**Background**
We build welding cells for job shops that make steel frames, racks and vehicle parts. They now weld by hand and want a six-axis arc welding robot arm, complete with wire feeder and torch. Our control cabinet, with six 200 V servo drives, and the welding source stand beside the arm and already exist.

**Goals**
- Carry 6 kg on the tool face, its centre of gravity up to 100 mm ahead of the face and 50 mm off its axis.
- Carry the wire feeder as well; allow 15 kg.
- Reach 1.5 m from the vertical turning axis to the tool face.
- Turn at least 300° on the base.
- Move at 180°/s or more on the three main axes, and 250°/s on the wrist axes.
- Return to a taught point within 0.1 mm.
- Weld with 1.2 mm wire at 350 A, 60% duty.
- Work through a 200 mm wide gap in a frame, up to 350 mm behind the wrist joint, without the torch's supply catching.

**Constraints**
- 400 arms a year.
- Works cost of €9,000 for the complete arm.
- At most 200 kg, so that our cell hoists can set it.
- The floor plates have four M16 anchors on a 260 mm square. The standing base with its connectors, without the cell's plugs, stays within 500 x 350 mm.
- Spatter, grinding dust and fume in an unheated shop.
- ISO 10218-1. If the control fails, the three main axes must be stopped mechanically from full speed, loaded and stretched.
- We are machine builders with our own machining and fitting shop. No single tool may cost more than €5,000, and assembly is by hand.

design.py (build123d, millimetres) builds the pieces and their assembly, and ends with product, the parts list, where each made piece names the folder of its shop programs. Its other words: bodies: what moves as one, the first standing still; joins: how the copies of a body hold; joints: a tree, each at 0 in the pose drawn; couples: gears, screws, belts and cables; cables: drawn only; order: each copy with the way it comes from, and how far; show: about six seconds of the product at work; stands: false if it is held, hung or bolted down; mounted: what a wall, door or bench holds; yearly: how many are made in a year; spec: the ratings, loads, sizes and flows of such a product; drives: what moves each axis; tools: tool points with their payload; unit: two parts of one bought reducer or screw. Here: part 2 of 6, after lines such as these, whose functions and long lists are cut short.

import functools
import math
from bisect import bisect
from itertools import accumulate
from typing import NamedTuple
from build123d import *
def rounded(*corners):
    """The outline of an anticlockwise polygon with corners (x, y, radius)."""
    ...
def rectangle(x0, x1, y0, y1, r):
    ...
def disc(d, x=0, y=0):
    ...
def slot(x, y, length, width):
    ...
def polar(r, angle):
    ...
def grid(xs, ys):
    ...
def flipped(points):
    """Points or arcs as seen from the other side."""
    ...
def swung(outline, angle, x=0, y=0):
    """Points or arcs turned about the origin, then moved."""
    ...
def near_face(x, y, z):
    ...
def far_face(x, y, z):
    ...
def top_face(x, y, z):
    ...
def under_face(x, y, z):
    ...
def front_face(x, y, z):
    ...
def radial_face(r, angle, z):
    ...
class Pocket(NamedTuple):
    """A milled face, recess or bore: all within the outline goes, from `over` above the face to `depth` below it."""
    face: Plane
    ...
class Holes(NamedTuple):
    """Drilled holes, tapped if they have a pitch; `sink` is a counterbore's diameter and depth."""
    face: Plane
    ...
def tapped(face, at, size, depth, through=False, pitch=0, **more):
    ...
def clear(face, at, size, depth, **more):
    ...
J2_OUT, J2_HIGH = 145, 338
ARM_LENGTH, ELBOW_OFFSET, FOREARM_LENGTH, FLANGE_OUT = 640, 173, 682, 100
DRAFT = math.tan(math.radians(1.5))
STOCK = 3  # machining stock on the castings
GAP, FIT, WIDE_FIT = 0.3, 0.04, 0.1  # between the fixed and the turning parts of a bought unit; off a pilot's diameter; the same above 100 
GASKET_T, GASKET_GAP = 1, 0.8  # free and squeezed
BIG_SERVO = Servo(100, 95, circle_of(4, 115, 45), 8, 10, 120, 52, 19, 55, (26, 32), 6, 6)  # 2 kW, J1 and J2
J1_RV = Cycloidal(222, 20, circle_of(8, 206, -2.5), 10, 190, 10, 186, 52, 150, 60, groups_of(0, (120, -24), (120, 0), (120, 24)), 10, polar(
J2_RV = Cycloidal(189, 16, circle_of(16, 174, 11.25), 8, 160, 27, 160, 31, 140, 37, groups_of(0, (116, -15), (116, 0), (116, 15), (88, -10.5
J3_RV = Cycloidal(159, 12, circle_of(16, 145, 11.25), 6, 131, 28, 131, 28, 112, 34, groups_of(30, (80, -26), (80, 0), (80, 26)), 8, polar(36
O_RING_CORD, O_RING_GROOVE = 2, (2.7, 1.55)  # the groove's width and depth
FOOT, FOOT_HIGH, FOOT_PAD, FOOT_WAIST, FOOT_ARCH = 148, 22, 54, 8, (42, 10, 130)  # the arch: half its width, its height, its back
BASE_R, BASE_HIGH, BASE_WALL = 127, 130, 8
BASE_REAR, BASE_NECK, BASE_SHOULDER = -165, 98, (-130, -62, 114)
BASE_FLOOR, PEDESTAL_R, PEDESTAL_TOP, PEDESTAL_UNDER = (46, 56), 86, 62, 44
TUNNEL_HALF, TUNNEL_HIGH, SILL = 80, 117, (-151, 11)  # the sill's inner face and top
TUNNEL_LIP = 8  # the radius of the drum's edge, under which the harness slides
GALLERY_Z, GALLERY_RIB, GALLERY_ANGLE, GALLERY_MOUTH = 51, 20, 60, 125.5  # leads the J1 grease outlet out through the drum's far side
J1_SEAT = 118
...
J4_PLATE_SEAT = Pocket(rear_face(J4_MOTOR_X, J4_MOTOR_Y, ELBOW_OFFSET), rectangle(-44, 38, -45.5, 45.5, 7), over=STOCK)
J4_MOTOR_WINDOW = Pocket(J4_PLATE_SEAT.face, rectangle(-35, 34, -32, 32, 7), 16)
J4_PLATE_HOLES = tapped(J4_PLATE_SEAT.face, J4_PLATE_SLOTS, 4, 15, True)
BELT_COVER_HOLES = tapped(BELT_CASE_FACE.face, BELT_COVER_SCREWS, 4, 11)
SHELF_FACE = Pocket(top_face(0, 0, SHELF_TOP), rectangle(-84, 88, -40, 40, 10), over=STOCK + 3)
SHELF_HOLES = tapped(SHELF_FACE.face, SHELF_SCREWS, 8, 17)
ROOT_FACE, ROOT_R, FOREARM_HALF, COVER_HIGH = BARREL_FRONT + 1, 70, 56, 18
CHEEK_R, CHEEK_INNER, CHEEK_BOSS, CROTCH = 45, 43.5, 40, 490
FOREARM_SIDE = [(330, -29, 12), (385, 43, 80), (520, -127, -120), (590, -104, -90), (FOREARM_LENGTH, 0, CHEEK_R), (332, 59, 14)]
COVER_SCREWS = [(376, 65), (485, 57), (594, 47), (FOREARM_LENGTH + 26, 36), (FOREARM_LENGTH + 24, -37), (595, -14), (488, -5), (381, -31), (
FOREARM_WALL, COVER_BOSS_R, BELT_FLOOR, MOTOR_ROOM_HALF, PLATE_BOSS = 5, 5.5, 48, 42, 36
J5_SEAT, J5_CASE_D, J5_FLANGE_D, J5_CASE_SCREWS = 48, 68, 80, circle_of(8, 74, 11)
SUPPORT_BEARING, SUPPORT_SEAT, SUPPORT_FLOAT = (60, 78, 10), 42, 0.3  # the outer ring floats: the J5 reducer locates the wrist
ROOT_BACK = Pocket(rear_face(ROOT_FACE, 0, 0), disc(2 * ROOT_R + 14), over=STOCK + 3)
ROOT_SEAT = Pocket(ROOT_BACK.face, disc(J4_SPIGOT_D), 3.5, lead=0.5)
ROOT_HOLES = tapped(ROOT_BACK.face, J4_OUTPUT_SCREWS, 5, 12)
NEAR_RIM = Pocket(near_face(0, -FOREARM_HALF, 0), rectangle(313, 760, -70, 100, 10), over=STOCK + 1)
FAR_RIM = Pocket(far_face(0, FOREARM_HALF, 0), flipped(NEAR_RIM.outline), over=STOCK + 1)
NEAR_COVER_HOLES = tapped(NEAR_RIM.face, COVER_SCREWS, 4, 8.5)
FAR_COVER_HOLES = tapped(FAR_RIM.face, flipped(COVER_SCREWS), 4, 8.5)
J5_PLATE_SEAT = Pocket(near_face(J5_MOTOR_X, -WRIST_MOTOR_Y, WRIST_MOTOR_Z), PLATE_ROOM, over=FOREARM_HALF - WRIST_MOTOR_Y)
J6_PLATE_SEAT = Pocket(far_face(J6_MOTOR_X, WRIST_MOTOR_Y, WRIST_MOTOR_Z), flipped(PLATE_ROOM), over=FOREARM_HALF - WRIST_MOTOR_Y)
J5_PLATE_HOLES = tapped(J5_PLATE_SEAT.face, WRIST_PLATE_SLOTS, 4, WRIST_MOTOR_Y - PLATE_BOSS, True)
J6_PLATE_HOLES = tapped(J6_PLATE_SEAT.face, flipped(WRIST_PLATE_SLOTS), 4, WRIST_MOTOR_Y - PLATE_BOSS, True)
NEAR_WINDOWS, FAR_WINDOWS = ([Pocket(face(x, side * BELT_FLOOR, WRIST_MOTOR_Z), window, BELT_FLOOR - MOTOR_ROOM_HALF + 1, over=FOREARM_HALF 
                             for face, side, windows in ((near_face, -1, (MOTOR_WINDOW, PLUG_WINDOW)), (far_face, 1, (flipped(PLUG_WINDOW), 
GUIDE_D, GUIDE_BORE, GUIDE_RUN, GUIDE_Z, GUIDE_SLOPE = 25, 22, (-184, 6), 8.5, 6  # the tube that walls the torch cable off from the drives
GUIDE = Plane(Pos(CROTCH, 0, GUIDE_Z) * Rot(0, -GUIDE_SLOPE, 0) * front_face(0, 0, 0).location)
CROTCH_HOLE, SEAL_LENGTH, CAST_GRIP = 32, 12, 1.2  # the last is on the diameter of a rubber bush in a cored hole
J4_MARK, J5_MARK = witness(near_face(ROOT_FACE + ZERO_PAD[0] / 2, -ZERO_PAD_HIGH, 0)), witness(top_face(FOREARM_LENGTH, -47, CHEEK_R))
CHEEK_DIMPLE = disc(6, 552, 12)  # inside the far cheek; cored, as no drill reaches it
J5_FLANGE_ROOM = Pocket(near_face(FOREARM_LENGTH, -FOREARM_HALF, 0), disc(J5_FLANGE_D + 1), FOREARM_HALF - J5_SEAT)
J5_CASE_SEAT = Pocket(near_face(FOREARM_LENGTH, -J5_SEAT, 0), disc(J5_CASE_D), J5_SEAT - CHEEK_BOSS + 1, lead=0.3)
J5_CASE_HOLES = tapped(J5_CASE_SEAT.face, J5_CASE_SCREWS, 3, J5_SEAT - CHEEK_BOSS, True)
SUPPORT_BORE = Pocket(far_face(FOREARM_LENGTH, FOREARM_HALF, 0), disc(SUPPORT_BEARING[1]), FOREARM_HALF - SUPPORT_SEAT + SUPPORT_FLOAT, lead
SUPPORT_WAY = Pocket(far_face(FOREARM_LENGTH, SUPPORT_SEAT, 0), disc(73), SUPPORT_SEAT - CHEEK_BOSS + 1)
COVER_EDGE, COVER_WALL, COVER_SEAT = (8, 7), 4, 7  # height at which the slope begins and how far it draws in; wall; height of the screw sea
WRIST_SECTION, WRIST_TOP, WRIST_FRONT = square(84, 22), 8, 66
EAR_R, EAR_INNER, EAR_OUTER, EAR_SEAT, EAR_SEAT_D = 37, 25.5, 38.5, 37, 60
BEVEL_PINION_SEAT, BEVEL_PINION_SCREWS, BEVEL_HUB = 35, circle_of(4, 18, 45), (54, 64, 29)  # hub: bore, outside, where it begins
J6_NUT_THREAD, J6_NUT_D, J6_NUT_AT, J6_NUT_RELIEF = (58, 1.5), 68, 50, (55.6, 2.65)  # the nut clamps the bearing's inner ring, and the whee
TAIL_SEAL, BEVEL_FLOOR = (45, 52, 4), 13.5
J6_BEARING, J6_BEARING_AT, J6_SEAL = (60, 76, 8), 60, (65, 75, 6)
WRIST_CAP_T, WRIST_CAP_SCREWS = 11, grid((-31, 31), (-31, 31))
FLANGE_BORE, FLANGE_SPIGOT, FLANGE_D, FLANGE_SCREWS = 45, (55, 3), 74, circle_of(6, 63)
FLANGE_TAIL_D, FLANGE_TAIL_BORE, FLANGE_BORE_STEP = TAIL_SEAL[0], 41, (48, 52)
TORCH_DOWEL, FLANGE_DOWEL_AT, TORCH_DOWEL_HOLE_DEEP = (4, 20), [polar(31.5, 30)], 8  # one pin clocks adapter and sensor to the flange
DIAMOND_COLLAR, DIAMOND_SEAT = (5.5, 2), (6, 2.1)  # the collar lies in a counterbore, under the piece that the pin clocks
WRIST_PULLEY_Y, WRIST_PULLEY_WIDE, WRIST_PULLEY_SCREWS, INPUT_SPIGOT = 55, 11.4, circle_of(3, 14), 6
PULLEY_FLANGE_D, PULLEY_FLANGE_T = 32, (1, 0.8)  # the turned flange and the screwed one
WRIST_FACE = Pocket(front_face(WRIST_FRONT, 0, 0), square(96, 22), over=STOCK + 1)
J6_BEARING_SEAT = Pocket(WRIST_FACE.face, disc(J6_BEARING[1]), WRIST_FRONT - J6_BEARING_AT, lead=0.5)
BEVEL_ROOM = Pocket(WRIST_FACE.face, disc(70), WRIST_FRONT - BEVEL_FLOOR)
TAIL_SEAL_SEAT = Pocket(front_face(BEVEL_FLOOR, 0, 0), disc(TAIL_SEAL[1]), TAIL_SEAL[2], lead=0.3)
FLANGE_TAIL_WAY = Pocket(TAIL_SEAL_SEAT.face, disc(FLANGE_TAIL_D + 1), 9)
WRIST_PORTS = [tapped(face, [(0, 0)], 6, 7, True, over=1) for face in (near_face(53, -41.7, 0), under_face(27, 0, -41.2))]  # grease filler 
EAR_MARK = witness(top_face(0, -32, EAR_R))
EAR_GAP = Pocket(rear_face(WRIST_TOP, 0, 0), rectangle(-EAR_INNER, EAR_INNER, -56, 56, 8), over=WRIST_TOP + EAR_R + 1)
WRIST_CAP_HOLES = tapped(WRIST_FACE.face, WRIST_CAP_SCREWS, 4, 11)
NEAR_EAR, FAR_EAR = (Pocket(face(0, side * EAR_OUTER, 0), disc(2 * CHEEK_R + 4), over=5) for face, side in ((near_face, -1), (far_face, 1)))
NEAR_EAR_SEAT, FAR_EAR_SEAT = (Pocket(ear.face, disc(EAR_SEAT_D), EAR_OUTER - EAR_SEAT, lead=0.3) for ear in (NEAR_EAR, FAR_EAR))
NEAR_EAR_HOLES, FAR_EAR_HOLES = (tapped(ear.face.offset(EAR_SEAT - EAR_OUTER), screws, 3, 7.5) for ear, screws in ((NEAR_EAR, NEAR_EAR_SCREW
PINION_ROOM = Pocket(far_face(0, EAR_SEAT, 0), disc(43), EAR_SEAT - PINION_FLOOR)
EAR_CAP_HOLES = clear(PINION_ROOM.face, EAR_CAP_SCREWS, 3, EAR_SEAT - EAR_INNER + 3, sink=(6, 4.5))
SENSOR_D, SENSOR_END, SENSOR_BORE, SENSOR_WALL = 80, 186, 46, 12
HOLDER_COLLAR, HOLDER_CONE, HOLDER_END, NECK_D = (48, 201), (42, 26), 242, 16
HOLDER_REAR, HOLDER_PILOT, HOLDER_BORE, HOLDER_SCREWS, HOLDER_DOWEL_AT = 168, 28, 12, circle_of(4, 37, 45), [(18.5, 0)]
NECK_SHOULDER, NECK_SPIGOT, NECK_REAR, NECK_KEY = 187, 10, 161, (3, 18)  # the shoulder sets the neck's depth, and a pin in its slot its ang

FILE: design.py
TORCH_CABLE_D, TORCH_SOCKET_THREAD, TORCH_SOCKET, TORCH_CABLE_END = 18, (20, 1.5, 7), (21, 140), 152  # the socket's ferrule: diameter and end
HOLDER_HOLES = tapped(under_face(0, 0, SENSOR_END), HOLDER_SCREWS, 4, 10)
HOLDER_DOWEL_HOLE = Holes(HOLDER_HOLES.face, HOLDER_DOWEL_AT, TORCH_DOWEL[0], TORCH_DOWEL_HOLE_DEEP, sink=DIAMOND_SEAT)
TORCH_SOCKET_HOLE = tapped(under_face(0, 0, HOLDER_REAR), [(0, 0)], TORCH_SOCKET_THREAD[0], TORCH_SOCKET_THREAD[2] + 2.5, pitch=TORCH_SOCKET_THREAD[1])
NECK_SEAT = Pocket(top_face(0, 0, HOLDER_END), disc(NECK_D), HOLDER_END - NECK_SHOULDER, lead=0.5)
NECK_SCREW_Z, NECK_FLAT = 194, (1, 7)  # the flat's depth and length
NECK_CLAMP_HOLE = tapped(radial_face(HOLDER_COLLAR[0] / 2, 90, NECK_SCREW_Z), [(0, 0)], 6, 17, True)
NECK_KEY_HOLE = Holes(radial_face(HOLDER_COLLAR[0] / 2, 270, NECK_SCREW_Z), [(0, 0)], NECK_KEY[0], 17, through=True)
SWAN_START, SWAN_R, SWAN_ANGLE, SWAN_RUN, NOZZLE_D, NOZZLE_LENGTH = 262, 70, 30, 50, 17, 77
LINER_D, WIRE_D = 4, 1.4  # the bores for 1.2 mm wire
NOZZLE_THREAD, DIFFUSER, TIP = (14, 1, 12), (10, 44), (8, 31, 6, 8)  # the tip's diameter, length, thread and its length

# ---------------------------------------------------------------- feeder box
FEEDER_X, FEEDER_Z, FEEDER_BOX = -54, 193, (264, 160, 62)  # length, height, depth of a half
FACET, FEEDER_T, BRACKET_T, BRACKET_HALF, BRACKET_TOP = 10, 1.5, 5, 49, 256
VENT, VENTS_AT = (52, 5), grid((-67, 0, 67), (-50, -33, 33, 50))
FEEDER_COVER_SCREWS = [(40, 245), (40, 141)]  # from the seam, height
FEEDER_WAY_D = 32  # leaves 6 of air round the live inlet and outlet
INSULATOR_T, INSULATING_BUSH = 4, (8, 12, 2)  # the feeder is at welding potential; the bush's sleeve, shoulder and its height
FEEDER_SCREWS = grid((-163, 25), (-41, 41))
FEEDER_GLANDS = [(-116, -22), (-132, 14)]
FEEDER_INLET, FEEDER_OUTLET, WELD_LUG, WELD_LUG_D = -200, 128, (114, -30), 22  # ends of the wire's way; the terminal that the welding lead is bolted to

# ---------------------------------------------------------------- connector box
BOX_HALF, BOX_Z, BOX_DEEP, BOX_T, PANEL_T = 120, (5, 130), 84, 2, 4
BOX_MIDDLE, BOX_REAR = sum(BOX_Z) / 2, BASE_REAR - BOX_DEEP
BOX_SCREWS = [(y, z - BOX_MIDDLE) for y, z in BOX_POSTS]
BOX_WINDOW, PANEL = rectangle(-79, 79, -48, 48, 8), rectangle(-102, 102, -56, 56, 5)
SOCKET, SOCKET_CUTOUT, SOCKET_TAIL, SOCKET_SCREWS = (113, 43, 29), (86, 35), 12, grid((-51.5, 51.5), (-16, 16))  # size 16B bulkhead housing
SOCKETS_AT, WELD_SOCKET_AT, GAS_INLET_AT = ((24, 23), (24, -23)), (-57, 23), (-57, -23)  # power and signal; across and down from the middle
WELD_KEY, GAS_TUBE, GAS_INLET = (4, 13), 6, (14, 1, 18)  # the socket's key: width and reach; the gas union's thread, pitch and length
HATCH_X, HATCH, HATCH_WINDOW, HATCH_SCREWS = BOX_REAR + 43, rectangle(-36, 36, -58, 58, 4), rectangle(-29, 29, -47, 47, 4), grid((-26, 26), (-53, 53))
BOARD, BOARD_AT, BOARD_SCREWS, STANDOFF = (52, 38, 1.6), 25, grid((-22.5, 22.5), (-15.5, 15.5)), (4.2, 8)
CELL, CELLS_AT, CELL_CLAMP_T, CELL_CLAMP_SCREWS = (14.5, 50.5), -19.5, 0.8, [(0, -20.5), (0, 20.5)]  # IEC ER14505
CELL_PAD, CELL_PAD_GAP = (44, 26, 3), 2  # the foam, free and squeezed
CLINCH_HOLE, BOARD_HOLE, CELL_PLUG, BACKUP_PLUG = 5.4, 3.2, 16, (0, -10)  # the plugs' places on the board
GLAND_THREAD, GLAND_BORE, GLAND_HIGH, GLAND_FLATS, GLAND_STUB, GLAND_NUT = 20, 14, 27, 24, 9, (26, 4)
MOTOR_LEAD_D, TRUNK_D, SIGNAL_LEAD_D = 12, 11, 6
LEAD_D, CLIP_OFFSET, CLIP_T, CLIP_WIDE, CLIP_LINER = 16, 14.5, 0.8, 12, 1.5
CLIP_BEND, CLIP_HOLE, CLIP_END, CLIP_RUN, CLIP_ARC, CLIP_RUBBER = 1.5, 5.3, 20.5, 7, 294, 14.4
WIRE_CONDUIT_D, COUPLING_HALF = 11, 20
BASE_WAYS = {"weld": (-45, LEAD_D), "gas": (-27, GAS_TUBE), "power trunk": (-13, TRUNK_D), "signal trunk": (4, TRUNK_D), "J2 power": (22, MOTOR_LEAD_D), "J1 power": (40, MOTOR_LEAD_D),
             "J2 encoder": (54, SIGNAL_LEAD_D), "J1 encoder": (64, SIGNAL_LEAD_D)}  # place across the base's frame, and diameter
TURRET_WAYS = {"J1 power": (-19, MOTOR_LEAD_D), "J1 encoder": (-6, SIGNAL_LEAD_D), "J2 power": (7, MOTOR_LEAD_D), "J2 encoder": (20, SIGNAL_LEAD_D)}


# ---------------------------------------------------------------- modelling aids
UP = (Align.CENTER, Align.CENTER, Align.MIN)


def arcs(outline, inset=0):
    """Centre, radius, start angle and sweep of each arc of an outline that is drawn in by inset."""
    normals = [math.atan2(y1 - y0, x1 - x0) - math.acos((r0 - r1) / math.hypot(x1 - x0, y1 - y0)) for (x0, y0, r0), (x1, y1, r1) in zip(outline, outline[1:] + outline[:1])]
    return [(x, y, r - inset, a, (b - a) % math.tau if r > 0 else -((a - b) % math.tau)) for (x, y, r), a, b in zip(outline, normals[-1:] + normals, normals)]


def profile(outline, inset=0):
    if len(outline) == 1:
        return Wire.make_circle(outline[0][2] - inset, Plane((*outline[0][:2], 0)))
    bends = [[Vector(x + r * math.cos(a + sweep * f), y + r * math.sin(a + sweep * f)) for f in (0, 0.5, 1)] for x, y, r, a, sweep in arcs(outline, inset)]
    return Wire([edge for bend, following in zip(bends, bends[1:] + bends[:1]) for edge in (Edge.make_three_point_arc(*bend), Edge.make_line(bend[2], following[0]))])


def prism(outline, plane, low, high, inset=0):
    return Solid.extrude(plane.offset(low) * Face(profile(outline, inset)), plane.z_dir * (high - low))


def slab(outline, plane, *levels, edge=0):
    """A solid through levels (height, inset) of one outline; `edge` rounds the rim of each end that lies off the plane."""
    solid = Solid.make_loft([plane.offset(height) * profile(outline, inset) for height, inset in levels], ruled=True)
    rims = [e for height, _ in (levels[0], levels[-1]) if height for e in solid.edges() if all(abs(plane.to_local_coords(e @ f).Z - height) < 1e-4 for f in (0, 0.5, 1))]
    return solid.fillet(edge, rims) if edge else solid


def drafted(outline, below, above, edge=0, plane=Plane.XZ):
    """A cast block that draws both ways from its parting plane."""
    return slab(outline, plane, *[(height, abs(height) * DRAFT) for height in sorted({-below, 0, above})], edge=edge)


def turned(points, plane=Plane.XY):
    """A solid of revolution about the plane's normal, from points (radius, height) or (radius, height, fillet)."""
    face = Face(Wire.make_polygon([(r, 0, z) for r, z, *_ in points]))
    for r, z, radius in (p for p in points if len(p) == 3):
        face = face.fillet_2d(radius, [face.vertices().sort_by_distance((r, 0, z))[0]])
    return plane * Solid.revolve(face, 360, Axis.Z)


def stepped(*steps, plane=Plane.XY):
    """A solid of cylinders (diameter, from, to) that follow each other."""
    return turned([(0, steps[0][1]), *[(d / 2, z) for d, low, high in steps for z in (low, high)], (0, steps[-1][2])], plane)


def tube(bore, d, low, high, plane=Plane.XY):
    return turned([(bore / 2, low), (d / 2, low), (d / 2, high), (bore / 2, high)], plane)


def hexagon(flats, low, high, plane=Plane.XY):
    return plane * Solid.extrude(Face(Wire.make_polygon([(*polar(flats / math.sqrt(3), 60 * k), low) for k in range(6)])), (0, 0, high - low))


def blended(first, second, radius, near_side=False):
    """Two cast bodies with a fillet where they meet."""
    both = first + second
    return both.fillet(radius, [e for e in new_edges(first, second, combined=both) if not near_side or e.center().Y < -5])


def drill_depth(holes):
    """How deep the drill's full diameter goes."""
    return holes.depth + (0.3 if holes.through else 3 * holes.pitch)


def cutters(feature):
    """What the tools take away for a Pocket or for Holes."""
    if isinstance(feature, Pocket):
        if not feature.lead:
            return [prism(feature.outline, feature.face, -feature.depth, feature.over)]
        r = feature.outline[0][2]
        return [turned([(0, -feature.depth), (r, -feature.depth), (r, -feature.lead), (r + feature.lead, 0), (0, 0)], feature.face)]
    r, core, end = feature.d / 2, (feature.d - feature.pitch) / 2, -drill_depth(feature)
    tip = [(0, end), (r, end)] if feature.through else [(0, end - 0.6 * core), (core, end), *([(core, -feature.depth), (r, -feature.depth)] if feature.pitch else [])]
    mouth = [(r, -feature.sink[1]), (feature.sink[0] / 2, -feature.sink[1]), (feature.sink[0] / 2, feature.over)] if feature.sink else [(r, feature.over)]
    hole = turned([*tip, *mouth, (0, feature.over)])
    return [feature.face.location * Pos(x, y) * hole for x, y in feature.at]


def machine(*features):
    for feature in features:
        add(cutters(feature), mode=Mode.SUBTRACT)


def section(x, y0, y1, half, fullness, slope):
    """A cast link's rounded-square section at x, with draft from its parting z = 0."""
    y, wide, edges = (y0 + y1) / 2, (y1 - y0) / 2, []
    for high in (half, -half):
        lean = min(slope * half, 0.6 * wide)
        turns = [k * math.pi / 400 for k in range(401)]
        rise = [abs(math.sin(t)) ** (2 / fullness) if 0 < k < 400 else 0 for k, t in enumerate(turns)]
        fine = [Vector(x, y + (wide - lean * r) * math.copysign(abs(math.cos(t)) ** (2 / fullness), math.cos(t)), high * r) for t, r in zip(turns, rise)]
        run = [0, *accumulate((b - a).length for a, b in zip(fine, fine[1:]))]
        spots = [(bisect(run, s := run[-1] * k / 16) - 1, s) for k in range(1, 16)]
        points = [fine[0], *(fine[i] + (fine[i + 1] - fine[i]) * ((s - run[i]) / (run[i + 1] - run[i])) for i, s in spots), fine[-1]]
        ways = [Vector(0, -lean, way * high).normalized() * (run[-1] / 16) for way in (1, -1)]
        edges.append(Edge.make_spline(points, ways, parameters=list(range(17)), scale=False))
    return Wire(edges)


def barrel_end(row, way):
    """Rows that close a link's end in a half round about y."""
    x, y0, y1, half = row
    return [(x + way * half * (1 - math.sqrt(1 - f * f)), y0, y1, half * f) for f in (0.12, 0.2, 0.3, 0.4, 0.5, 0.6, 0.7, 0.8, 0.87, 0.93, 0.97, 0.99, 1)][::way]


def even(rows, count):
    """Rows at even steps, on curves that pass through the given ones without overshoot."""
    steps = [math.hypot(b[0] - a[0], max(abs(v - u) for u, v in zip(a[1:], b[1:]))) for a, b in zip(rows, rows[1:])]
    rates = [[(v - u) / h for u, v in zip(a, b)] for a, b, h in zip(rows, rows[1:], steps)]
    slopes = [rates[0], *([2 * p * q / (p + q) if p * q > 0 else 0 for p, q in zip(a, b)] for a, b in zip(rates, rates[1:])), rates[-1]]
    out = []
    for i in range(count):
        s, k = i * sum(steps) / (count - 1), 0
        while k < len(steps) - 1 and s > steps[k]:
            s, k = s - steps[k], k + 1
        t, h = s / steps[k], steps[k]
        out.append([(1 + 2 * t) * (1 - t) ** 2 * a + t * (1 - t) ** 2 * h * p + t * t * (3 - 2 * t) * b + t * t * (t - 1) * h * q for a, b, p, q in zip(rows[k], rows[k + 1], slopes[k], slopes[k + 1])])
    return out


def flowing(rows, fullness, count):
    return Solid.make_loft([section(*row, fullness, 1.4 * DRAFT) for row in even(rows, count)])


# ---------------------------------------------------------------- castings: the body with its stock, its cores, then the machining
@functools.cache
def base_body():
    parting = Plane.XY.offset(-STOCK)
    rear, front, half = BASE_SHOULDER
    neck = BASE_REAR - STOCK - 3
    with BuildPart() as body:
        add(blended(drafted(FOOT_OUTLINE, 0, FOOT_HIGH + STOCK, 2, parting), drafted(disc(2 * BASE_R), 0, BASE_HIGH + STOCK, 2, parting), 5))
        add(drafted(rounded((neck, -BASE_NECK - 2, 6), (rear, -BASE_NECK - 2, 4), (rear, -half - 2, 7), (front, -half - 2, 7), (front + 22, 24 - half, 7),
                            (front + 22, half - 24, 7), (front, half + 2, 7), (rear, half + 2, 7), (rear, BASE_NECK + 2, 4), (neck, BASE_NECK + 2, 6)), 0, BASE_HIGH + STOCK, 0, parting))
        inner = BASE_R - BASE_WALL - (BASE_HIGH + STOCK) * DRAFT
        add(turned([(0, BASE_HIGH), (0, PEDESTAL_TOP + STOCK), (PEDESTAL_R - 1, PEDESTAL_TOP + STOCK), (PEDESTAL_R, BASE_FLOOR[1] + 3), (PEDESTAL_R + 3, BASE_FLOOR[1]),
                    (inner - 7, BASE_FLOOR[1]), (inner - 2, BASE_FLOOR[1] + 5), (inner + 0.5, BASE_HIGH)]), mode=Mode.SUBTRACT)
        add(drafted(swung(rectangle(PEDESTAL_R - 6, inner + 5, -GALLERY_RIB / 2, GALLERY_RIB / 2, 2), GALLERY_ANGLE), 0, GALLERY_RIB / 2, 1, Plane.XY.offset(GALLERY_Z)))
        add(slab(rectangle(neck - 20, J1_LEDGE_FRONT, -J1_LEDGE_HALF - 1, J1_LEDGE_HALF + 1, 8), Plane.XY, (J1_LEDGE[1] + STOCK, 1.1), (BASE_HIGH, 0)), mode=Mode.SUBTRACT)
    return body.part


@functools.cache
def base_cores():
    """The room under the pedestal with the cable tunnel to the rear; an arch in each side of the foot."""
    room = BASE_R - BASE_WALL - 3
    with BuildPart() as core:
        add(slab(rectangle(BASE_REAR - 35, -60, -TUNNEL_HALF - 3, TUNNEL_HALF + 3, 10), Plane.XY.offset(-STOCK), (0, 0), (TUNNEL_HIGH + STOCK, 4), edge=5))
        add(turned([(0, BASE_FLOOR[0]), (BASE_R - 1, BASE_FLOOR[0], TUNNEL_LIP), (BASE_R - 1, BASE_HIGH), (0, BASE_HIGH)]), mode=Mode.SUBTRACT)
        add(turned([(0, -STOCK), (room + 1, -STOCK), (room, BASE_FLOOR[0] - 5), (room - 5, BASE_FLOOR[0]), (76, BASE_FLOOR[0]), (70, PEDESTAL_UNDER - STOCK), (0, PEDESTAL_UNDER - STOCK)]))
        add(turned([(0, 0), (J1_TUBE_D / 2 - STOCK, 0), (J1_TUBE_D / 2 - STOCK, PEDESTAL_TOP + STOCK), (0, PEDESTAL_TOP + STOCK)]))
        add(prism(rectangle(BASE_REAR - STOCK - 3, SILL[0], -10, SILL[1], 2), Plane.XZ, -BASE_NECK, BASE_NECK), mode=Mode.SUBTRACT)
        add(prism(swung(rectangle(65, BASE_R, -GALLERY_RIB / 2, GALLERY_RIB / 2, 2), GALLERY_ANGLE), Plane.XY, GALLERY_Z - GALLERY_RIB / 2, GALLERY_Z + GALLERY_RIB / 2), mode=Mode.SUBTRACT)
        add(prism(rectangle(BASE_REAR - 40, 25 - BASE_R, -J1_LEDGE_HALF - BASE_WALL, J1_LEDGE_HALF + BASE_WALL, 3), Plane.XY, J1_LEDGE[0], BASE_HIGH), mode=Mode.SUBTRACT)
    half, high, back = FOOT_ARCH
    arch = slab(rectangle(-half - 3, half + 3, back, FOOT + 20, 6), Plane.XY.offset(-STOCK), (0, 0), (high + STOCK, 4))
    return core.part, arch, Rot(0, 0, 180) * arch


def make_base():
    with BuildPart() as base:
        add(base_body())
        add(base_cores(), mode=Mode.SUBTRACT)
        machine(BASE_SOLE, BASE_DOWELS, PEDESTAL_BACK, J1_TUBE_BORE_SEAT, J1_OUTPUT_HOLES, J1_TUBE_HOLES, SOLE_RECESS, SOLE_HOLES)
        machine(PEDESTAL_FACE, J1_OUTPUT_SEAT, J1_PORT, BASE_ANCHORS, J1_STOP_SEAT, J1_STOP_HOLES, BASE_PIN_HOLE, ZERO_PLATE_HOLES)
        machine(BASE_REAR_FACE, BASE_REAR_HOLES, J1_DRAIN, J1_GALLERY, BASE_SIDE_HOLES, *BASE_FRONT_HOLES)
    return base.part


def drum(r, low, high, edge):
    """An upright cylinder with a rounded upper edge, whose ends draw from the parting y = 0."""
    ends = slab(rectangle(-r - 20, r + 20, low, high, 5), Plane.XZ, *[(y, abs(y) * DRAFT * 0.8) for y in (-r - 5, 0, r + 5)])
    return turned([(0, low - 1), (r, low - 1), (r, high + 0.2, edge), (0, high + 0.2)]) & ends

@functools.cache
def turret_body():
    shoulder = near_face(J2_OUT, 0, J2_HIGH)
    with BuildPart() as gusset:
        add(drafted(GUSSET, GUSSET_FAR, 0))
        split(bisect_by=Plane((0, GUSSET_FAR, 147), z_dir=(0, 118, GUSSET_FAR - WEB_FAR - 2)), keep=Keep.BOTTOM)
    plinth = blended(drum(TURRET_RIM_R, *TURRET_RIM, 5), drum(DRUM_R, TURRET_RIM[0] + 5, DRUM_TOP, DRUM_EDGE), 5)
    conduit_boss = drafted(rectangle(CONDUIT_AT[0] - 28, CONDUIT_AT[0] + 28, 180, CONDUIT_AT[1] + 28, 12), 0, -CONDUIT_FACE, 3)
    stop_way = slab(rectangle(-200, 200, J1_SEAT, J1_STOP_WAY[1], 5), Plane.XZ, *[(y, -abs(y) * DRAFT) for y in (-140, 0, 140)]) - stepped((2 * J1_STOP_WAY[0], 0, DRUM_TOP))
    with BuildPart() as body:
        add(blended(plinth + drafted(WEB, 0, WEB_NEAR, 3), conduit_boss, 5, True))
        add(drum(TURRET_BOSS_R, J1_SEAT - STOCK - 2.5, TURRET_RIM[0] + 8, 2))
        add(drafted(MOTOR_PAD, MOTOR_PAD_FAR, 18, 3))
        add(drafted(CABLE_BLOCK, 0, STOCK - CABLE_FACE))
        add(drafted(FRAME_BLOCK, FRAME_FACE, 0, 2))
        add(gusset.part)
        add(drafted(SHOULDER, WEB_FAR, STOCK - SHOULDER_NEAR))
        add(turned([(0, 0), (SHOULDER_R - 3, 0), (SHOULDER_R - 4, -WEB_FAR - 2), (86, 10 - J2_MOTOR_Y), (78, -J2_MOTOR_Y - STOCK), (0, -J2_MOTOR_Y - STOCK)], shoulder))
        add([drafted(anvil, 0, -J2_ANVIL_FACE) for anvil in J2_ANVILS])
        add(stop_way, mode=Mode.SUBTRACT)
        add(drafted(J1_LUG, J1_LUG_HALF, J1_LUG_HALF))
    return body.part


@functools.cache
def turret_cores():
    """The gear room with the harness's duct; the J2 reducer's room; the recess for the J1 motor."""
    with BuildPart() as duct:
        add(turned([(0, DUCT[0]), (DUCT_R - 4, DUCT[0]), (DUCT_R, DUCT[0] + 4), (DUCT_R, DUCT[1] - 8), (DUCT_R - 8, DUCT[1]), (0, DUCT[1])]))
        add(prism(rectangle(-150, J1_MOTOR_AT[0] + 50, J1_MOTOR_AT[1] - 50, 130, 10), Plane.XY, DUCT[0] - 1, DUCT[1] + 1), mode=Mode.SUBTRACT)
        add(stepped((J1_RV.pilot_d - 2 * STOCK, J1_SEAT - 30, J1_SEAT + J1_CASE_SEAT.depth - STOCK), (J1_GEAR_ROOM[0], J1_SEAT + J1_CASE_SEAT.depth - STOCK, J1_GEAR_ROOM[1]),
                    (J1_TUBE_D - STOCK, J1_GEAR_ROOM[1], DUCT[0] + 1)))
        add(prism(disc(J1_PINION_WAY.outline[0][2] * 2 - 2 * STOCK, *J1_MOTOR_AT), Plane.XY, J1_GEAR_Z[0], J1_MOTOR_Z + 2))
        add(slab(CABLE_WINDOW, Plane.XZ, (30, 0), (STOCK - CABLE_FACE, 0), (30 - CABLE_FACE, 1)))
        add(prism(rectangle(CONDUIT_AT[0] - 18, CONDUIT_AT[0] + 18, DUCT[1] - 14, CONDUIT_AT[1] + 18, 10), Plane.XZ, 12, -CONDUIT_FACE - 10))
        add(prism(rectangle(16, CONDUIT_AT[0] + 10, DUCT[1] - 12, CONDUIT_AT[1] + 10, 10), Plane.XZ, 7, WEB_NEAR - 8))
        add(prism(WEB_HOLLOW, Plane.XZ, -13, WEB_NEAR - 11))
        add(slab(swung(TURRET_WINDOW, 0, *TURRET_FRAME_AT), Plane.XZ, (-FRAME_FACE - 28, 1), (-FRAME_FACE, 0), (-40, 0)))
        add(slab(FRAME_HOLLOW, Plane.XZ, (FRAME_WALL - FRAME_FACE, 0), (-60, 0), edge=3))
    floor = J2_SEAT + J2_CASE_SEAT.depth - STOCK
    reducer = stepped((J2_RV.flange_d - STOCK, SHOULDER_NEAR - STOCK, J2_SEAT - STOCK), (J2_RV.pilot_d - 2 * STOCK, J2_SEAT - STOCK, floor),
                      (J2_GREASE_ROOM[0], floor, J2_GREASE_ROOM[1]), (42, J2_GREASE_ROOM[1], J2_MOTOR_Y + STOCK), plane=far_face(J2_OUT, 0, J2_HIGH))
    recess = slab(rectangle(-110, 8, 208, 305, 6), Plane.XZ, (-30, 1), (0, 0), (WEB_NEAR - FIN_THICK, 1))
    return duct.part, reducer, recess


def make_turret():
    with BuildPart() as turret:
        add(turret_body())
        add(turret_cores(), mode=Mode.SUBTRACT)
        machine(TURRET_SOLE, J1_CASE_SEAT, J1_SEAL_SEAT, J1_TUBE_WAY, J1_CASE_HOLES, TURRET_FIXTURE_HOLES, TURRET_PIN_HOLE, J1_MARK)
        machine(J1_MOTOR_SEAT, J1_RING_SEAT, J1_MOTOR_PILOT, J1_PINION_WAY, J1_MOTOR_HOLES, LIFTING_HOLES)
        machine(SHOULDER_FACE, J2_FLANGE_ROOM, J2_CASE_SEAT, J2_CASE_HOLES, SHOULDER_PIN_HOLE, *J2_BUFFER_SEATS, CABLE_PLATE_SEAT, CABLE_PLATE_HOLES, CONDUIT_HOLE)
        machine(J2_MOTOR_SEAT, J2_RING_SEAT, J2_MOTOR_PILOT, J2_MOTOR_HOLES, J2_DRAIN, TURRET_FRAME_HOLES, COUPLING_CLIP_HOLE, J1_FILLER)
    return turret.part


@functools.cache
def arm_body():
    bosses = [turned([(0, -face - STOCK - 4), (r, -face - STOCK - 4), (r, 72, 8), (r - 14, 84), (0, 84)], near_face(x, 0, 0))
              & drafted(rectangle(x - 120, x + 120, -120, face + STOCK + 2, 5), 100, 100, plane=Plane.XY) for x, r, _, face in ARM_ENDS]
    with BuildPart() as body:
        add(flowing(barrel_end(ARM_ROWS[0], 1) + ARM_ROWS[1:-1] + barrel_end(ARM_ROWS[-1], -1), ARM_FULLNESS, 48))
        add(bosses)
        add([drafted(rectangle(x - J2_LUG_WIDE / 2 - 2, x + J2_LUG_WIDE / 2 + 2, *J2_LUG_Y, 5), max(-z, 0), max(z, 0), 2, Plane.XY) for x, z in J2_LUGS])
        add(drafted(rectangle(ARM_LENGTH - J3_LUG_R[1], ARM_LENGTH - J3_LUG_R[0], -100, J3_LUG_END, 3), J3_LUG_HALF, J3_LUG_HALF, 0, Plane.XY))
        add(drafted(ARM_PAD, ARM_PAD_HIGH, 0, 1.5, Plane.XY))
    return body.part


@functools.cache
def arm_core():
    """The conduit's way through the arm, with the pocket at each end."""
    rows = [(x, y0 + ARM_WALL + 1, y1 - ARM_WALL - 1, half - ARM_WALL) for x, y0, y1, half in ARM_ROWS[1:-1]]
    with BuildPart() as core:
        add(flowing(rows, ARM_FULLNESS - 2, 24))
        add([prism(disc(2 * r + 12, x), Plane.XZ, 40, -ARM_FLOOR + 3) for x, r in ((0, 83), (ARM_LENGTH, 60))], mode=Mode.SUBTRACT)
        add([prism(disc(2 * r - 1, x), Plane.XZ, -ARM_FLOOR, 110) for x, _, r, _ in ARM_ENDS])
        add([prism(window, Plane.XZ, 99, 205) for window in (LOWER_WINDOW, UPPER_WINDOW)])
    return core.part


def make_lower_arm():
    with BuildPart() as arm:
        add(arm_body())
        add(arm_core(), mode=Mode.SUBTRACT)
        machine(J2_SKIRT_FACE, J2_ARM_FACE, J3_ARM_FACE, J2_OUTPUT_SEAT, J3_OUTPUT_SEAT, J2_FILLER, J3_FILLER)
        machine(J2_OUTPUT_HOLES, J3_OUTPUT_HOLES, *CLAMP_SEATS, *CLAMP_HOLES, J3_BUFFER_HOLE, *ARM_PIN_HOLES, ARM_EARTH_HOLE)
    return arm.part


def along_axis(solid, x0, x1):
    """A barrel along x, cut to ends that draw from the parting y = 0."""
    return solid & drafted(rectangle(x0, x1, -300, 400, 8), 170, 170)


def zero_pad(x, z):
    long, high = ZERO_PAD
    return slab(rectangle(x, x + long + 1, z - high / 2, z + high / 2, 2), Plane.XZ, (60, -0.5), (ZERO_PAD_HIGH, 0))


@functools.cache
def elbow_body():
    axis = front_face(0, 0, ELBOW_OFFSET)
    rear = BARREL_REAR - STOCK - 4
    barrel = blended(along_axis(prism(disc(2 * BARREL_R), axis, rear - 1, BARREL_FRONT + 10), rear, BARREL_FRONT + STOCK + 2), drafted(BARREL_PAD, BARREL_PAD_HALF, BARREL_PAD_HALF, 3), 2)
    with BuildPart() as rib:
        add(drafted(J3_ANVILS[1], 0, -J3_ANVIL_FACE, 2))
        split(bisect_by=Plane(Rot(0, -J3_STOP_ANGLES[1], 0) * Pos(0, J3_ANVIL_FACE, J3_ANVIL_AT + 8) * Rot(55, 0, 0)), keep=Keep.BOTTOM)
    with BuildPart() as body:
        add(blended(barrel + drafted(NECK, NECK_HALF, NECK_HALF, 3), slab(JUNCTION, Plane.XZ, (0, -2), (STOCK - JUNCTION_FACE, 0)), 5, True))
        add(along_axis(prism(NECK_BLEND, axis, BARREL_REAR, BARREL_FRONT), BARREL_REAR + 14, BARREL_FRONT - 4))
        for side in (1, -1):
            add(slab(NECK_PANEL, Plane.XZ, (side * (NECK_HALF - NECK_PANEL_DEEP), 7), (side * NECK_HALF, 0)), mode=Mode.SUBTRACT)
        add([drafted(J3_ANVILS[0], 0, -J3_ANVIL_FACE, 2), rib.part])
        add(drafted(swung(rectangle(-10, 10, -J3_PIN_R - 9, 0, 9), J3_PIN_TURN), NECK_HALF, NECK_HALF, 3))
        add(turned([(0, 0), (69, 0), (68, NECK_HALF), (64, J3_MOTOR_Y + STOCK), (0, J3_MOTOR_Y + STOCK)], far_face(0, 0, 0)))
        add(along_axis(prism(BELT_CASE, axis, rear - 1, J4_MOTOR_X + 20), rear, J4_MOTOR_X + 15))
        add(zero_pad(BARREL_FRONT - ZERO_PAD[0], ELBOW_OFFSET))
        for outline, floor in JUNCTION_ROOMS:
            add(slab(outline, Plane.XZ, (-floor, (floor - JUNCTION_FACE + STOCK) * DRAFT), (STOCK - JUNCTION_FACE, 0)), mode=Mode.SUBTRACT)
    return body.part


@functools.cache
def elbow_cores():
    """The J3 reducer's room; the J4 bore with the belt's room."""
    floor = J3_SEAT + J3_CASE_SEAT.depth - STOCK
    reducer = stepped((J3_RV.pilot_d - 2 * STOCK, -NECK_HALF, floor), (J3_GREASE_ROOM[0], floor, J3_GREASE_ROOM[1]), (38, J3_GREASE_ROOM[1], J3_MOTOR_Y + STOCK), plane=far_face(0, 0, 0))
    axis, back, step = front_face(0, 0, ELBOW_OFFSET), J4_SEAT - J4_WALL - STOCK, BARREL_FRONT - J4_FLANGE_ROOM.depth + STOCK
    with BuildPart() as barrel:
        add(stepped((106, BARREL_REAR - 30, back), (J4_INPUT_D - 2, back, J4_SEAT + STOCK), (J4_CASE_D - 2 * STOCK, J4_SEAT + STOCK, step), (J4_FLANGE_D - STOCK, step, BARREL_FRONT + 35), plane=axis))
        add(prism(BELT_ROOM, axis, BARREL_REAR - 30, J4_MOTOR_X - 2))
        add(cutters(BELT_CASE_DRAIN))
    return reducer, barrel.part


def make_elbow_housing():
    with BuildPart() as elbow:
        add(elbow_body())
        add(elbow_cores(), mode=Mode.SUBTRACT)
        machine(J3_FLANGE_SEAT, J3_CASE_SEAT, J3_CASE_HOLES, JUNCTION_SEAT, JUNCTION_HOLES, LEAD_WAYS, TRUNK_SOCKET_HOLES, ELBOW_PIN_HOLE, NECK_HOLE, BARREL_MARK)
        machine(J3_MOTOR_SEAT, J3_RING_SEAT, J3_MOTOR_PILOT, J3_MOTOR_HOLES, J3_DRAIN)
        machine(BARREL_FACE, J4_FLANGE_ROOM, J4_CASE_SEAT, J4_INPUT_WAY, J4_CASE_HOLES)
        machine(BELT_CASE_FACE, J4_WALL_BACK, J4_PLATE_SEAT, J4_MOTOR_WINDOW, J4_PLATE_HOLES, BELT_COVER_HOLES, JUNCTION_OUTLET)
        machine(SHELF_FACE, SHELF_HOLES)
    return elbow.part


def belt_room(side):
    """The room for a wrist belt in one side of the forearm, less the bosses of the cover's screws."""
    top = side * (FOREARM_HALF + STOCK)
    with BuildPart() as room:
        add(slab(FOREARM_SIDE, Plane.XZ, (side * BELT_FLOOR, FOREARM_WALL + 0.5), (top, FOREARM_WALL)))
        add([slab(disc(2 * COVER_BOSS_R, x, z), Plane.XZ, (side * BELT_FLOOR, -0.4), (top, 0)) for x, z in COVER_SCREWS], mode=Mode.SUBTRACT)
        add(slab(disc(2 * CHEEK_R - 2, FOREARM_LENGTH), Plane.XZ, (side * BELT_FLOOR, -0.4), (top, 0)), mode=Mode.SUBTRACT)
    return room.part


@functools.cache
def forearm_body():
    half = FOREARM_HALF + STOCK
    root = turned([(0, ROOT_FACE - 10), (ROOT_R, ROOT_FACE - 10), (ROOT_R, 296), (ROOT_R - 3, 300), (57, 306), (50, 314), (34, 324), (0, 324)], front_face(0, 0, 0))
    with BuildPart() as body:
        add(blended(slab(FOREARM_SIDE, Plane.XZ, (-half, 0), (0, -half * DRAFT), (half, 0)), along_axis(root, ROOT_FACE - STOCK - 2, 400), 4))
        add([slab(disc(2 * COVER_BOSS_R - 1, x, z), Plane.XZ, (-half, 0), (0, -half * DRAFT), (half, 0)) for x, z in COVER_SCREWS[3:6]])
        add(zero_pad(ROOT_FACE - 1, 0))
        add([belt_room(1), belt_room(-1)], mode=Mode.SUBTRACT)
    return body.part


@functools.cache
def forearm_core():
    """The cable's way from the root through the motor room, and the gap between the cheeks."""
    with BuildPart() as room:
        add(prism(FOREARM_SIDE, Plane.XZ, -MOTOR_ROOM_HALF, MOTOR_ROOM_HALF, FOREARM_WALL))
        split(bisect_by=Plane.YZ.offset(CROTCH + 6), keep=Keep.BOTTOM)
        add(prism(disc(2 * (CHEEK_INNER + FOREARM_WALL + 1), CROTCH + CHEEK_INNER), Plane.XY, -75, 95), mode=Mode.SUBTRACT)
        for holes in (J5_PLATE_HOLES, J6_PLATE_HOLES):
            add([prism(disc(10, x, y), holes.face, -holes.depth, 0) for x, y in holes.at], mode=Mode.SUBTRACT)
    with BuildPart() as core:
        add(prism([(CROTCH + CHEEK_INNER, 0, CHEEK_INNER), (760, 10 - CHEEK_INNER, 10), (760, CHEEK_INNER - 10, 10)], Plane.XY, -75, 95))
        add([prism(disc(2 * CHEEK_R - 2, FOREARM_LENGTH), Plane.XZ, side * CHEEK_BOSS, side * 50) for side in (1, -1)], mode=Mode.SUBTRACT)
        add([room.part, stepped((J5_CASE_D - 2 * STOCK, -FOREARM_HALF - STOCK, 0), (SUPPORT_BEARING[1] - 8, 0, SUPPORT_SEAT + 2), (SUPPORT_BEARING[1] - 4, SUPPORT_SEAT + 2, FOREARM_HALF + STOCK),
                                plane=far_face(FOREARM_LENGTH, 0, 0))])
        add(prism(disc(J4_BORE), Plane.YZ, ROOT_FACE - 35, 335))
        add([prism(disc(CROTCH_HOLE), GUIDE, -12, 20), prism(CHEEK_DIMPLE, Plane.XZ, -CHEEK_INNER - 1.5, 0)])
    return core.part

def make_forearm():
    with BuildPart() as forearm:
        add(forearm_body())
        add(forearm_core(), mode=Mode.SUBTRACT)
        machine(NEAR_RIM, NEAR_COVER_HOLES, J5_PLATE_SEAT, J5_PLATE_HOLES, *NEAR_WINDOWS, J5_FLANGE_ROOM, J5_CASE_SEAT, J5_CASE_HOLES)
        machine(FAR_RIM, FAR_COVER_HOLES, J6_PLATE_SEAT, J6_PLATE_HOLES, *FAR_WINDOWS, SUPPORT_BORE, SUPPORT_WAY)
        machine(ROOT_BACK, ROOT_SEAT, ROOT_HOLES, J4_MARK, J5_MARK)
    return forearm.part


def cover_body(outline, high, bulges=()):
    """A cast cover with a sloped edge, standing on z = 0 with its stock."""
    start, draw = COVER_EDGE
    with BuildPart() as body:
        add(slab(outline, Plane.XY, (-2, 0), (start, 0.3), (high, draw)))
        fillet(body.faces().sort_by(Axis.Z)[-1].edges(), 5)
        for x, y in bulges:
            add(slab(disc(2 * COVER_BOSS_R - 1, x, y), Plane.XY, (-2, 0), (COVER_SEAT + 2, 0.3)))
    return body.part


def cover_core(outline, high, screws):
    start, draw = COVER_EDGE
    with BuildPart() as core:
        add(slab(outline, Plane.XY, (-2, COVER_WALL + 0.5), (start - 1, COVER_WALL + 0.8), (high - COVER_WALL, draw + 2.5)))
        add([prism(disc(2 * COVER_BOSS_R, x, y), Plane.XY, -3, high) for x, y in screws], mode=Mode.SUBTRACT)
    return core.part


def cover_holes(screws, high):
    return clear(top_face(0, 0, high), screws, 4, high + 2, sink=(8, high - COVER_SEAT))


def cover(outline, high, screws, bulges=(), *features):
    with BuildPart() as part:
        add(cover_body(outline, high, bulges))
        add(cover_core(outline, high, screws), mode=Mode.SUBTRACT)
        split(bisect_by=Plane.XY)
        machine(cover_holes(screws, high), *features)
    return part.part


def cover_gasket(outline, screws):
    with BuildPart() as gasket:
        add(prism(outline, Plane.XY, 0, GASKET_T))
        add(prism(outline, Plane.XY, 0, GASKET_T, COVER_WALL + 0.5), mode=Mode.SUBTRACT)
        add([prism(disc(2 * COVER_BOSS_R - 1.2, x, y), Plane.XY, 0, GASKET_T) for x, y in screws])
        machine(clear(top_face(0, 0, GASKET_T), screws, 4, GASKET_T))
    return gasket.part


def make_forearm_gasket():
    return cover_gasket(FOREARM_SIDE, COVER_SCREWS)


def make_junction_gasket():
    return cover_gasket(JUNCTION, JUNCTION_SCREWS)


def make_near_forearm_cover():
    return cover(FOREARM_SIDE, COVER_HIGH, COVER_SCREWS, COVER_SCREWS[3:6])


def make_far_forearm_cover():
    return cover(flipped(FOREARM_SIDE), COVER_HIGH, flipped(COVER_SCREWS), flipped(COVER_SCREWS[3:6]))


def make_junction_cover():
    return cover(JUNCTION, JUNCTION_COVER_HIGH, JUNCTION_SCREWS, (), INLET_HOLE)


@functools.cache
def wrist_body():
    parting = front_face(WRIST_FRONT + STOCK, 0, 0)
    with BuildPart() as body:
        add(slab(WRIST_SECTION, parting, (-110, 110 * DRAFT * 0.75), (0, 0)))
        add(prism([(0, 0, EAR_R), (40, -40, 6), (90, -40, 6), (90, 40, 6), (40, 40, 6)], Plane.XZ, -50, 50), mode=Mode.INTERSECT)
        add(prism(rounded((-60, 1.5 - EAR_INNER, 3), (WRIST_TOP - 2, STOCK - EAR_INNER, 4), (WRIST_TOP - 2, EAR_INNER - STOCK, 4), (-60, EAR_INNER - 1.5, 3)), Plane.XY, -50, 50), mode=Mode.SUBTRACT)
    return body.part


def wrist_core():
    return stepped((FLANGE_TAIL_D - 2 * STOCK, WRIST_TOP - 2, BEVEL_FLOOR + STOCK), (70 - 2 * STOCK, BEVEL_FLOOR + STOCK, WRIST_FRONT + STOCK), plane=front_face(0, 0, 0))


def make_wrist_housing():
    with BuildPart() as wrist:
        add(wrist_body())
        add(wrist_core(), mode=Mode.SUBTRACT)
        machine(WRIST_FACE, J6_BEARING_SEAT, BEVEL_ROOM, TAIL_SEAL_SEAT, FLANGE_TAIL_WAY, WRIST_CAP_HOLES, *WRIST_PORTS, EAR_MARK)
        machine(EAR_GAP, NEAR_EAR, NEAR_EAR_SEAT, NEAR_EAR_HOLES, FAR_EAR, FAR_EAR_SEAT, FAR_EAR_HOLES, PINION_ROOM, EAR_CAP_HOLES)
    return wrist.part


# ---------------------------------------------------------------- turned and milled pieces
def tooth_flank(module, teeth, backlash, heights):
    """Radius and half the tooth's angle at heights (in modules) above the pitch circle of a 20 degree involute."""
    pitch_r, pressure = module * teeth / 2, math.radians(20)
    radii = [pitch_r + module * h for h in heights]
    rolls = [math.acos(min(1, pitch_r * math.cos(pressure) / r)) for r in radii]
    return [(r, (math.pi * module / 2 - backlash) / (2 * pitch_r) + math.tan(pressure) - pressure - math.tan(a) + a) for r, a in zip(radii, rolls)]


def spur_gear(module, teeth, low, high):
    (root, foot), *flank = tooth_flank(module, teeth, BACKLASH, (-1.25, -0.6, 0.2, 1))
    edges = []
    for k in range(teeth):
        middle, step = math.tau * k / teeth, math.tau / teeth
        rising, falling = ([Vector(r * math.cos(middle + way * a), r * math.sin(middle + way * a), low) for r, a in [(root, foot), *flank]] for way in (-1, 1))
        tip, floor, following = (Vector(r * math.cos(a), r * math.sin(a), low) for r, a in ((flank[-1][0], middle), (root, middle + step / 2), (root, middle + step - foot)))
        edges += [Edge.make_line(*rising[:2]), Edge.make_three_point_arc(*rising[1:]), Edge.make_three_point_arc(rising[3], tip, falling[3]),
                  Edge.make_three_point_arc(*falling[:0:-1]), Edge.make_line(falling[1], falling[0]), Edge.make_three_point_arc(falling[0], floor, following)]
    return Solid.extrude(Face(Wire(edges)), (0, 0, high - low))


def keyway_top(motor):
    return motor.shaft / 2 + motor.key / 2 - 0.2  # DIN 6885


def keyway(motor, low, high):
    return Solid.make_box(keyway_top(motor), motor.key, high - low, Plane((0, -motor.key / 2, low)))


def pulley_radius(teeth):
    return pitch_radius(teeth) - BELT_LAND


def pulley_grooves(teeth, low, high):
    groove = prism(slot(pulley_radius(teeth) - GROOVE_DEEP + 3, 0, 6, GROOVE_WIDE), Plane.XY, low, high)
    return [Rot(0, 0, 360 * k / teeth) * groove for k in range(teeth)]


J1_TUBE_LENGTH = J1_TUBE_TOP - PEDESTAL_UNDER
J1_TUBE_PROFILE = [(J1_TUBE_BORE / 2 + 1.5, -J1_TUBE_FLANGE[1]), (J1_TUBE_FLANGE[0] / 2, -J1_TUBE_FLANGE[1]), (J1_TUBE_FLANGE[0] / 2, 0), ((J1_TUBE_D - FIT) / 2, 0),
                   ((J1_TUBE_D - FIT) / 2, J1_TUBE_LENGTH - 2), (J1_TUBE_D / 2 - 1, J1_TUBE_LENGTH), (J1_TUBE_BORE / 2 + J1_TUBE_EDGE, J1_TUBE_LENGTH),
                   (J1_TUBE_BORE / 2, J1_TUBE_LENGTH - J1_TUBE_EDGE), (J1_TUBE_BORE / 2, 1.5 - J1_TUBE_FLANGE[1])]
J1_TUBE_FLANGE_HOLES = clear(under_face(0, 0, -J1_TUBE_FLANGE[1]), J1_TUBE_SCREWS, 5, J1_TUBE_FLANGE[1])
J1_TUBE_GROOVE = 5  # where the O-ring's groove begins


def ring_groove(d, low):
    """An O-ring's groove in a pilot of diameter d."""
    wide, deep = O_RING_GROOVE
    return turned([(d / 2 - deep, low), (d / 2 + 1, low), (d / 2 + 1, low + wide), (d / 2 - deep, low + wide)])


def make_j1_cable_tube():
    with BuildPart() as part:
        add(turned(J1_TUBE_PROFILE))
        add(ring_groove(J1_TUBE_D, J1_TUBE_GROOVE), mode=Mode.SUBTRACT)
        machine(J1_TUBE_FLANGE_HOLES)
    return part.part


J1_LINER_LENGTH = J1_TUBE_LENGTH + J1_TUBE_FLANGE[1] + J1_LINER_OVER
J1_LINER_SHANK, J1_LINER_R, J1_BARB_R = J1_LINER_LENGTH - J1_LINER_OVER + J1_LINER_PLAY, J1_TUBE_BORE / 2 + 0.04, J1_TUBE_BORE / 2 + J1_LINER_BARB[0]
J1_LINER_PROFILE = [(J1_LINER_BORE / 2 + 3, -J1_LINER_FLANGE[1]), (J1_LINER_FLANGE[0] / 2, -J1_LINER_FLANGE[1]), (J1_LINER_FLANGE[0] / 2, 0), (J1_LINER_R, 0),
                    (J1_LINER_R, J1_LINER_SHANK), (J1_BARB_R, J1_LINER_SHANK), (J1_BARB_R, J1_LINER_SHANK + J1_LINER_BARB[1]),
                    (J1_TUBE_BORE / 2 - 0.3, J1_LINER_LENGTH), (J1_LINER_BORE / 2 + 1.2, J1_LINER_LENGTH),
                    (J1_LINER_BORE / 2, J1_LINER_LENGTH - 3), (J1_LINER_BORE / 2, 2), (J1_LINER_BORE / 2 + 1, -1)]


def make_j1_tube_liner():
    """Keeps the twisting harness off the steel; both mouths are flared, and a barb snaps over the tube's top."""
    with BuildPart() as liner:
        add(turned(J1_LINER_PROFILE))
    return liner.part


PINION_HUB, PINION_START, PINION_TEETH_AT = 34, 6, (J1_MOTOR_Z - J1_GEAR_Z[1], J1_MOTOR_Z - J1_GEAR_Z[0])  # from the motor's flange
PINION_SET_HOLE = tapped(radial_face(PINION_HUB / 2, 90, 25), [(0, 0)], 6, 9, True)
PINION_PROFILE = [(BIG_SERVO.shaft / 2 + 0.5, PINION_START), (PINION_HUB / 2 - 1, PINION_START), (PINION_HUB / 2, PINION_START + 1), (PINION_HUB / 2, PINION_TEETH_AT[0]),
                  (J1_MODULE * (J1_PINION_TEETH / 2 + 1), PINION_TEETH_AT[0]), (J1_MODULE * (J1_PINION_TEETH / 2 + 1), PINION_TEETH_AT[1]),
                  (BIG_SERVO.shaft / 2, PINION_TEETH_AT[1]), (BIG_SERVO.shaft / 2, PINION_START + 0.5)]


def make_j1_pinion():
    with BuildPart() as pinion:
        add(turned([*PINION_PROFILE[:4], (BIG_SERVO.shaft / 2, PINION_TEETH_AT[0]), PINION_PROFILE[-1]]))
        add(spur_gear(J1_MODULE, J1_PINION_TEETH, *PINION_TEETH_AT))
        add([stepped((BIG_SERVO.shaft, 0, PINION_TEETH_AT[1])), keyway(BIG_SERVO, 0, PINION_TEETH_AT[1])], mode=Mode.SUBTRACT)
        machine(PINION_SET_HOLE)
    return pinion.part


J4_PULLEY_LENGTH = J4_INPUT_END - J4_PULLEY_END
J4_PULLEY_PROFILE = [(J4_BORE / 2, 0), (pulley_radius(J4_TEETH[0]), 0), (pulley_radius(J4_TEETH[0]), J4_PULLEY_WIDE), (J4_PULLEY_HUB / 2, J4_PULLEY_WIDE),
                     (J4_PULLEY_HUB / 2, J4_PULLEY_LENGTH + J4_PULLEY_RECESS), (J4_INPUT_D / 2 + 0.4, J4_PULLEY_LENGTH + J4_PULLEY_RECESS),
                     (J4_INPUT_D / 2, J4_PULLEY_LENGTH + J4_PULLEY_RECESS - 0.4), (J4_INPUT_D / 2, J4_PULLEY_LENGTH), (J4_BORE / 2, J4_PULLEY_LENGTH)]
J4_PULLEY_HOLES = clear(under_face(0, 0, 0), J4_PULLEY_SCREWS, 4, J4_PULLEY_LENGTH, sink=(7.5, 7))


def make_j4_pulley():
    with BuildPart() as pulley:
        add(turned(J4_PULLEY_PROFILE))
        add(pulley_grooves(J4_TEETH[0], 0, J4_PULLEY_WIDE), mode=Mode.SUBTRACT)
        machine(J4_PULLEY_HOLES)
    return pulley.part


WRIST_PULLEY_PROFILE = [(INPUT_SPIGOT / 2, 0), (PULLEY_FLANGE_D / 2, 0), (PULLEY_FLANGE_D / 2, PULLEY_FLANGE_T[0]), (pulley_radius(J5_TEETH[0]), PULLEY_FLANGE_T[0]),
                        (pulley_radius(J5_TEETH[0]), WRIST_PULLEY_WIDE), (INPUT_SPIGOT / 2, WRIST_PULLEY_WIDE)]
WRIST_PULLEY_HOLES = clear(top_face(0, 0, WRIST_PULLEY_WIDE), WRIST_PULLEY_SCREWS, 3, WRIST_PULLEY_WIDE)


def make_wrist_pulley():
    with BuildPart() as pulley:
        add(turned(WRIST_PULLEY_PROFILE))
        add(pulley_grooves(J5_TEETH[0], PULLEY_FLANGE_T[0], WRIST_PULLEY_WIDE), mode=Mode.SUBTRACT)
        machine(WRIST_PULLEY_HOLES)
    return pulley.part


SLEEVE_PROFILE = [(SLEEVE_BORE / 2 + 2, -SLEEVE_FLANGE[1]), (SLEEVE_FLANGE[0] / 2, -SLEEVE_FLANGE[1]), (SLEEVE_FLANGE[0] / 2, 0), (SLEEVE_D / 2 - 0.1, 0),
                  (SLEEVE_D / 2 - 0.1, SLEEVE_LENGTH - 0.5), (SLEEVE_D / 2 - 0.6, SLEEVE_LENGTH), (SLEEVE_BORE / 2, SLEEVE_LENGTH), (SLEEVE_BORE / 2, 2 - SLEEVE_FLANGE[1])]
SLEEVE_HOLES = clear(under_face(0, 0, -SLEEVE_FLANGE[1]), SLEEVE_SCREWS, 4, SLEEVE_FLANGE[1])


def make_j4_cable_sleeve():
    with BuildPart() as sleeve:
        add(turned(SLEEVE_PROFILE))
        machine(SLEEVE_HOLES)
    return sleeve.part


def make_torch_guide():
    with BuildPart() as guide:
        add(tube(GUIDE_BORE, GUIDE_D, *GUIDE_RUN))
    return guide.part


FLANGE_STEP = J6_BEARING_AT + 0.3  # the bearing's seat ends short of the nut
FLANGE_PROFILE = [(FLANGE_TAIL_BORE / 2 + 0.5, WRIST_TOP), (FLANGE_TAIL_D / 2 - 0.7, WRIST_TOP), (FLANGE_TAIL_D / 2, WRIST_TOP + 1.5), (FLANGE_TAIL_D / 2, BEVEL_HUB[2] + 1),
                  (BEVEL_HUB[0] / 2 - 0.5, BEVEL_HUB[2] + 1), ((BEVEL_HUB[0] - FIT) / 2, BEVEL_HUB[2] + 1.5), ((BEVEL_HUB[0] - FIT) / 2, J6_NUT_AT + 0.5),
                  (J6_NUT_THREAD[0] / 2 - 1, J6_NUT_AT + 0.5), (J6_NUT_THREAD[0] / 2, J6_NUT_AT + 1.5), (J6_NUT_THREAD[0] / 2, FLANGE_STEP),
                  (J6_BEARING[0] / 2 - 0.4, FLANGE_STEP), (J6_BEARING[0] / 2, FLANGE_STEP + 0.4), (J6_BEARING[0] / 2, J6_BEARING_AT + J6_BEARING[2]),
                  (J6_SEAL[0] / 2 - 0.6, J6_BEARING_AT + J6_BEARING[2]), (J6_SEAL[0] / 2, J6_BEARING_AT + J6_BEARING[2] + 1.5), (J6_SEAL[0] / 2, WRIST_FRONT + WRIST_CAP_T + 1),
                  (FLANGE_D / 2, WRIST_FRONT + WRIST_CAP_T + 1), (FLANGE_D / 2, FLANGE_OUT - 0.5), (FLANGE_D / 2 - 0.5, FLANGE_OUT), ((FLANGE_SPIGOT[0] - FIT) / 2, FLANGE_OUT),
                  ((FLANGE_SPIGOT[0] - FIT) / 2, FLANGE_OUT + FLANGE_SPIGOT[1] - 0.5), (FLANGE_SPIGOT[0] / 2 - 0.5, FLANGE_OUT + FLANGE_SPIGOT[1]),
                  (FLANGE_BORE / 2 + 0.5, FLANGE_OUT + FLANGE_SPIGOT[1]), (FLANGE_BORE / 2, FLANGE_OUT + FLANGE_SPIGOT[1] - 0.5),
                  (FLANGE_BORE / 2, FLANGE_BORE_STEP[1]), (FLANGE_TAIL_BORE / 2, FLANGE_BORE_STEP[0]), (FLANGE_TAIL_BORE / 2, WRIST_TOP + 0.5)]
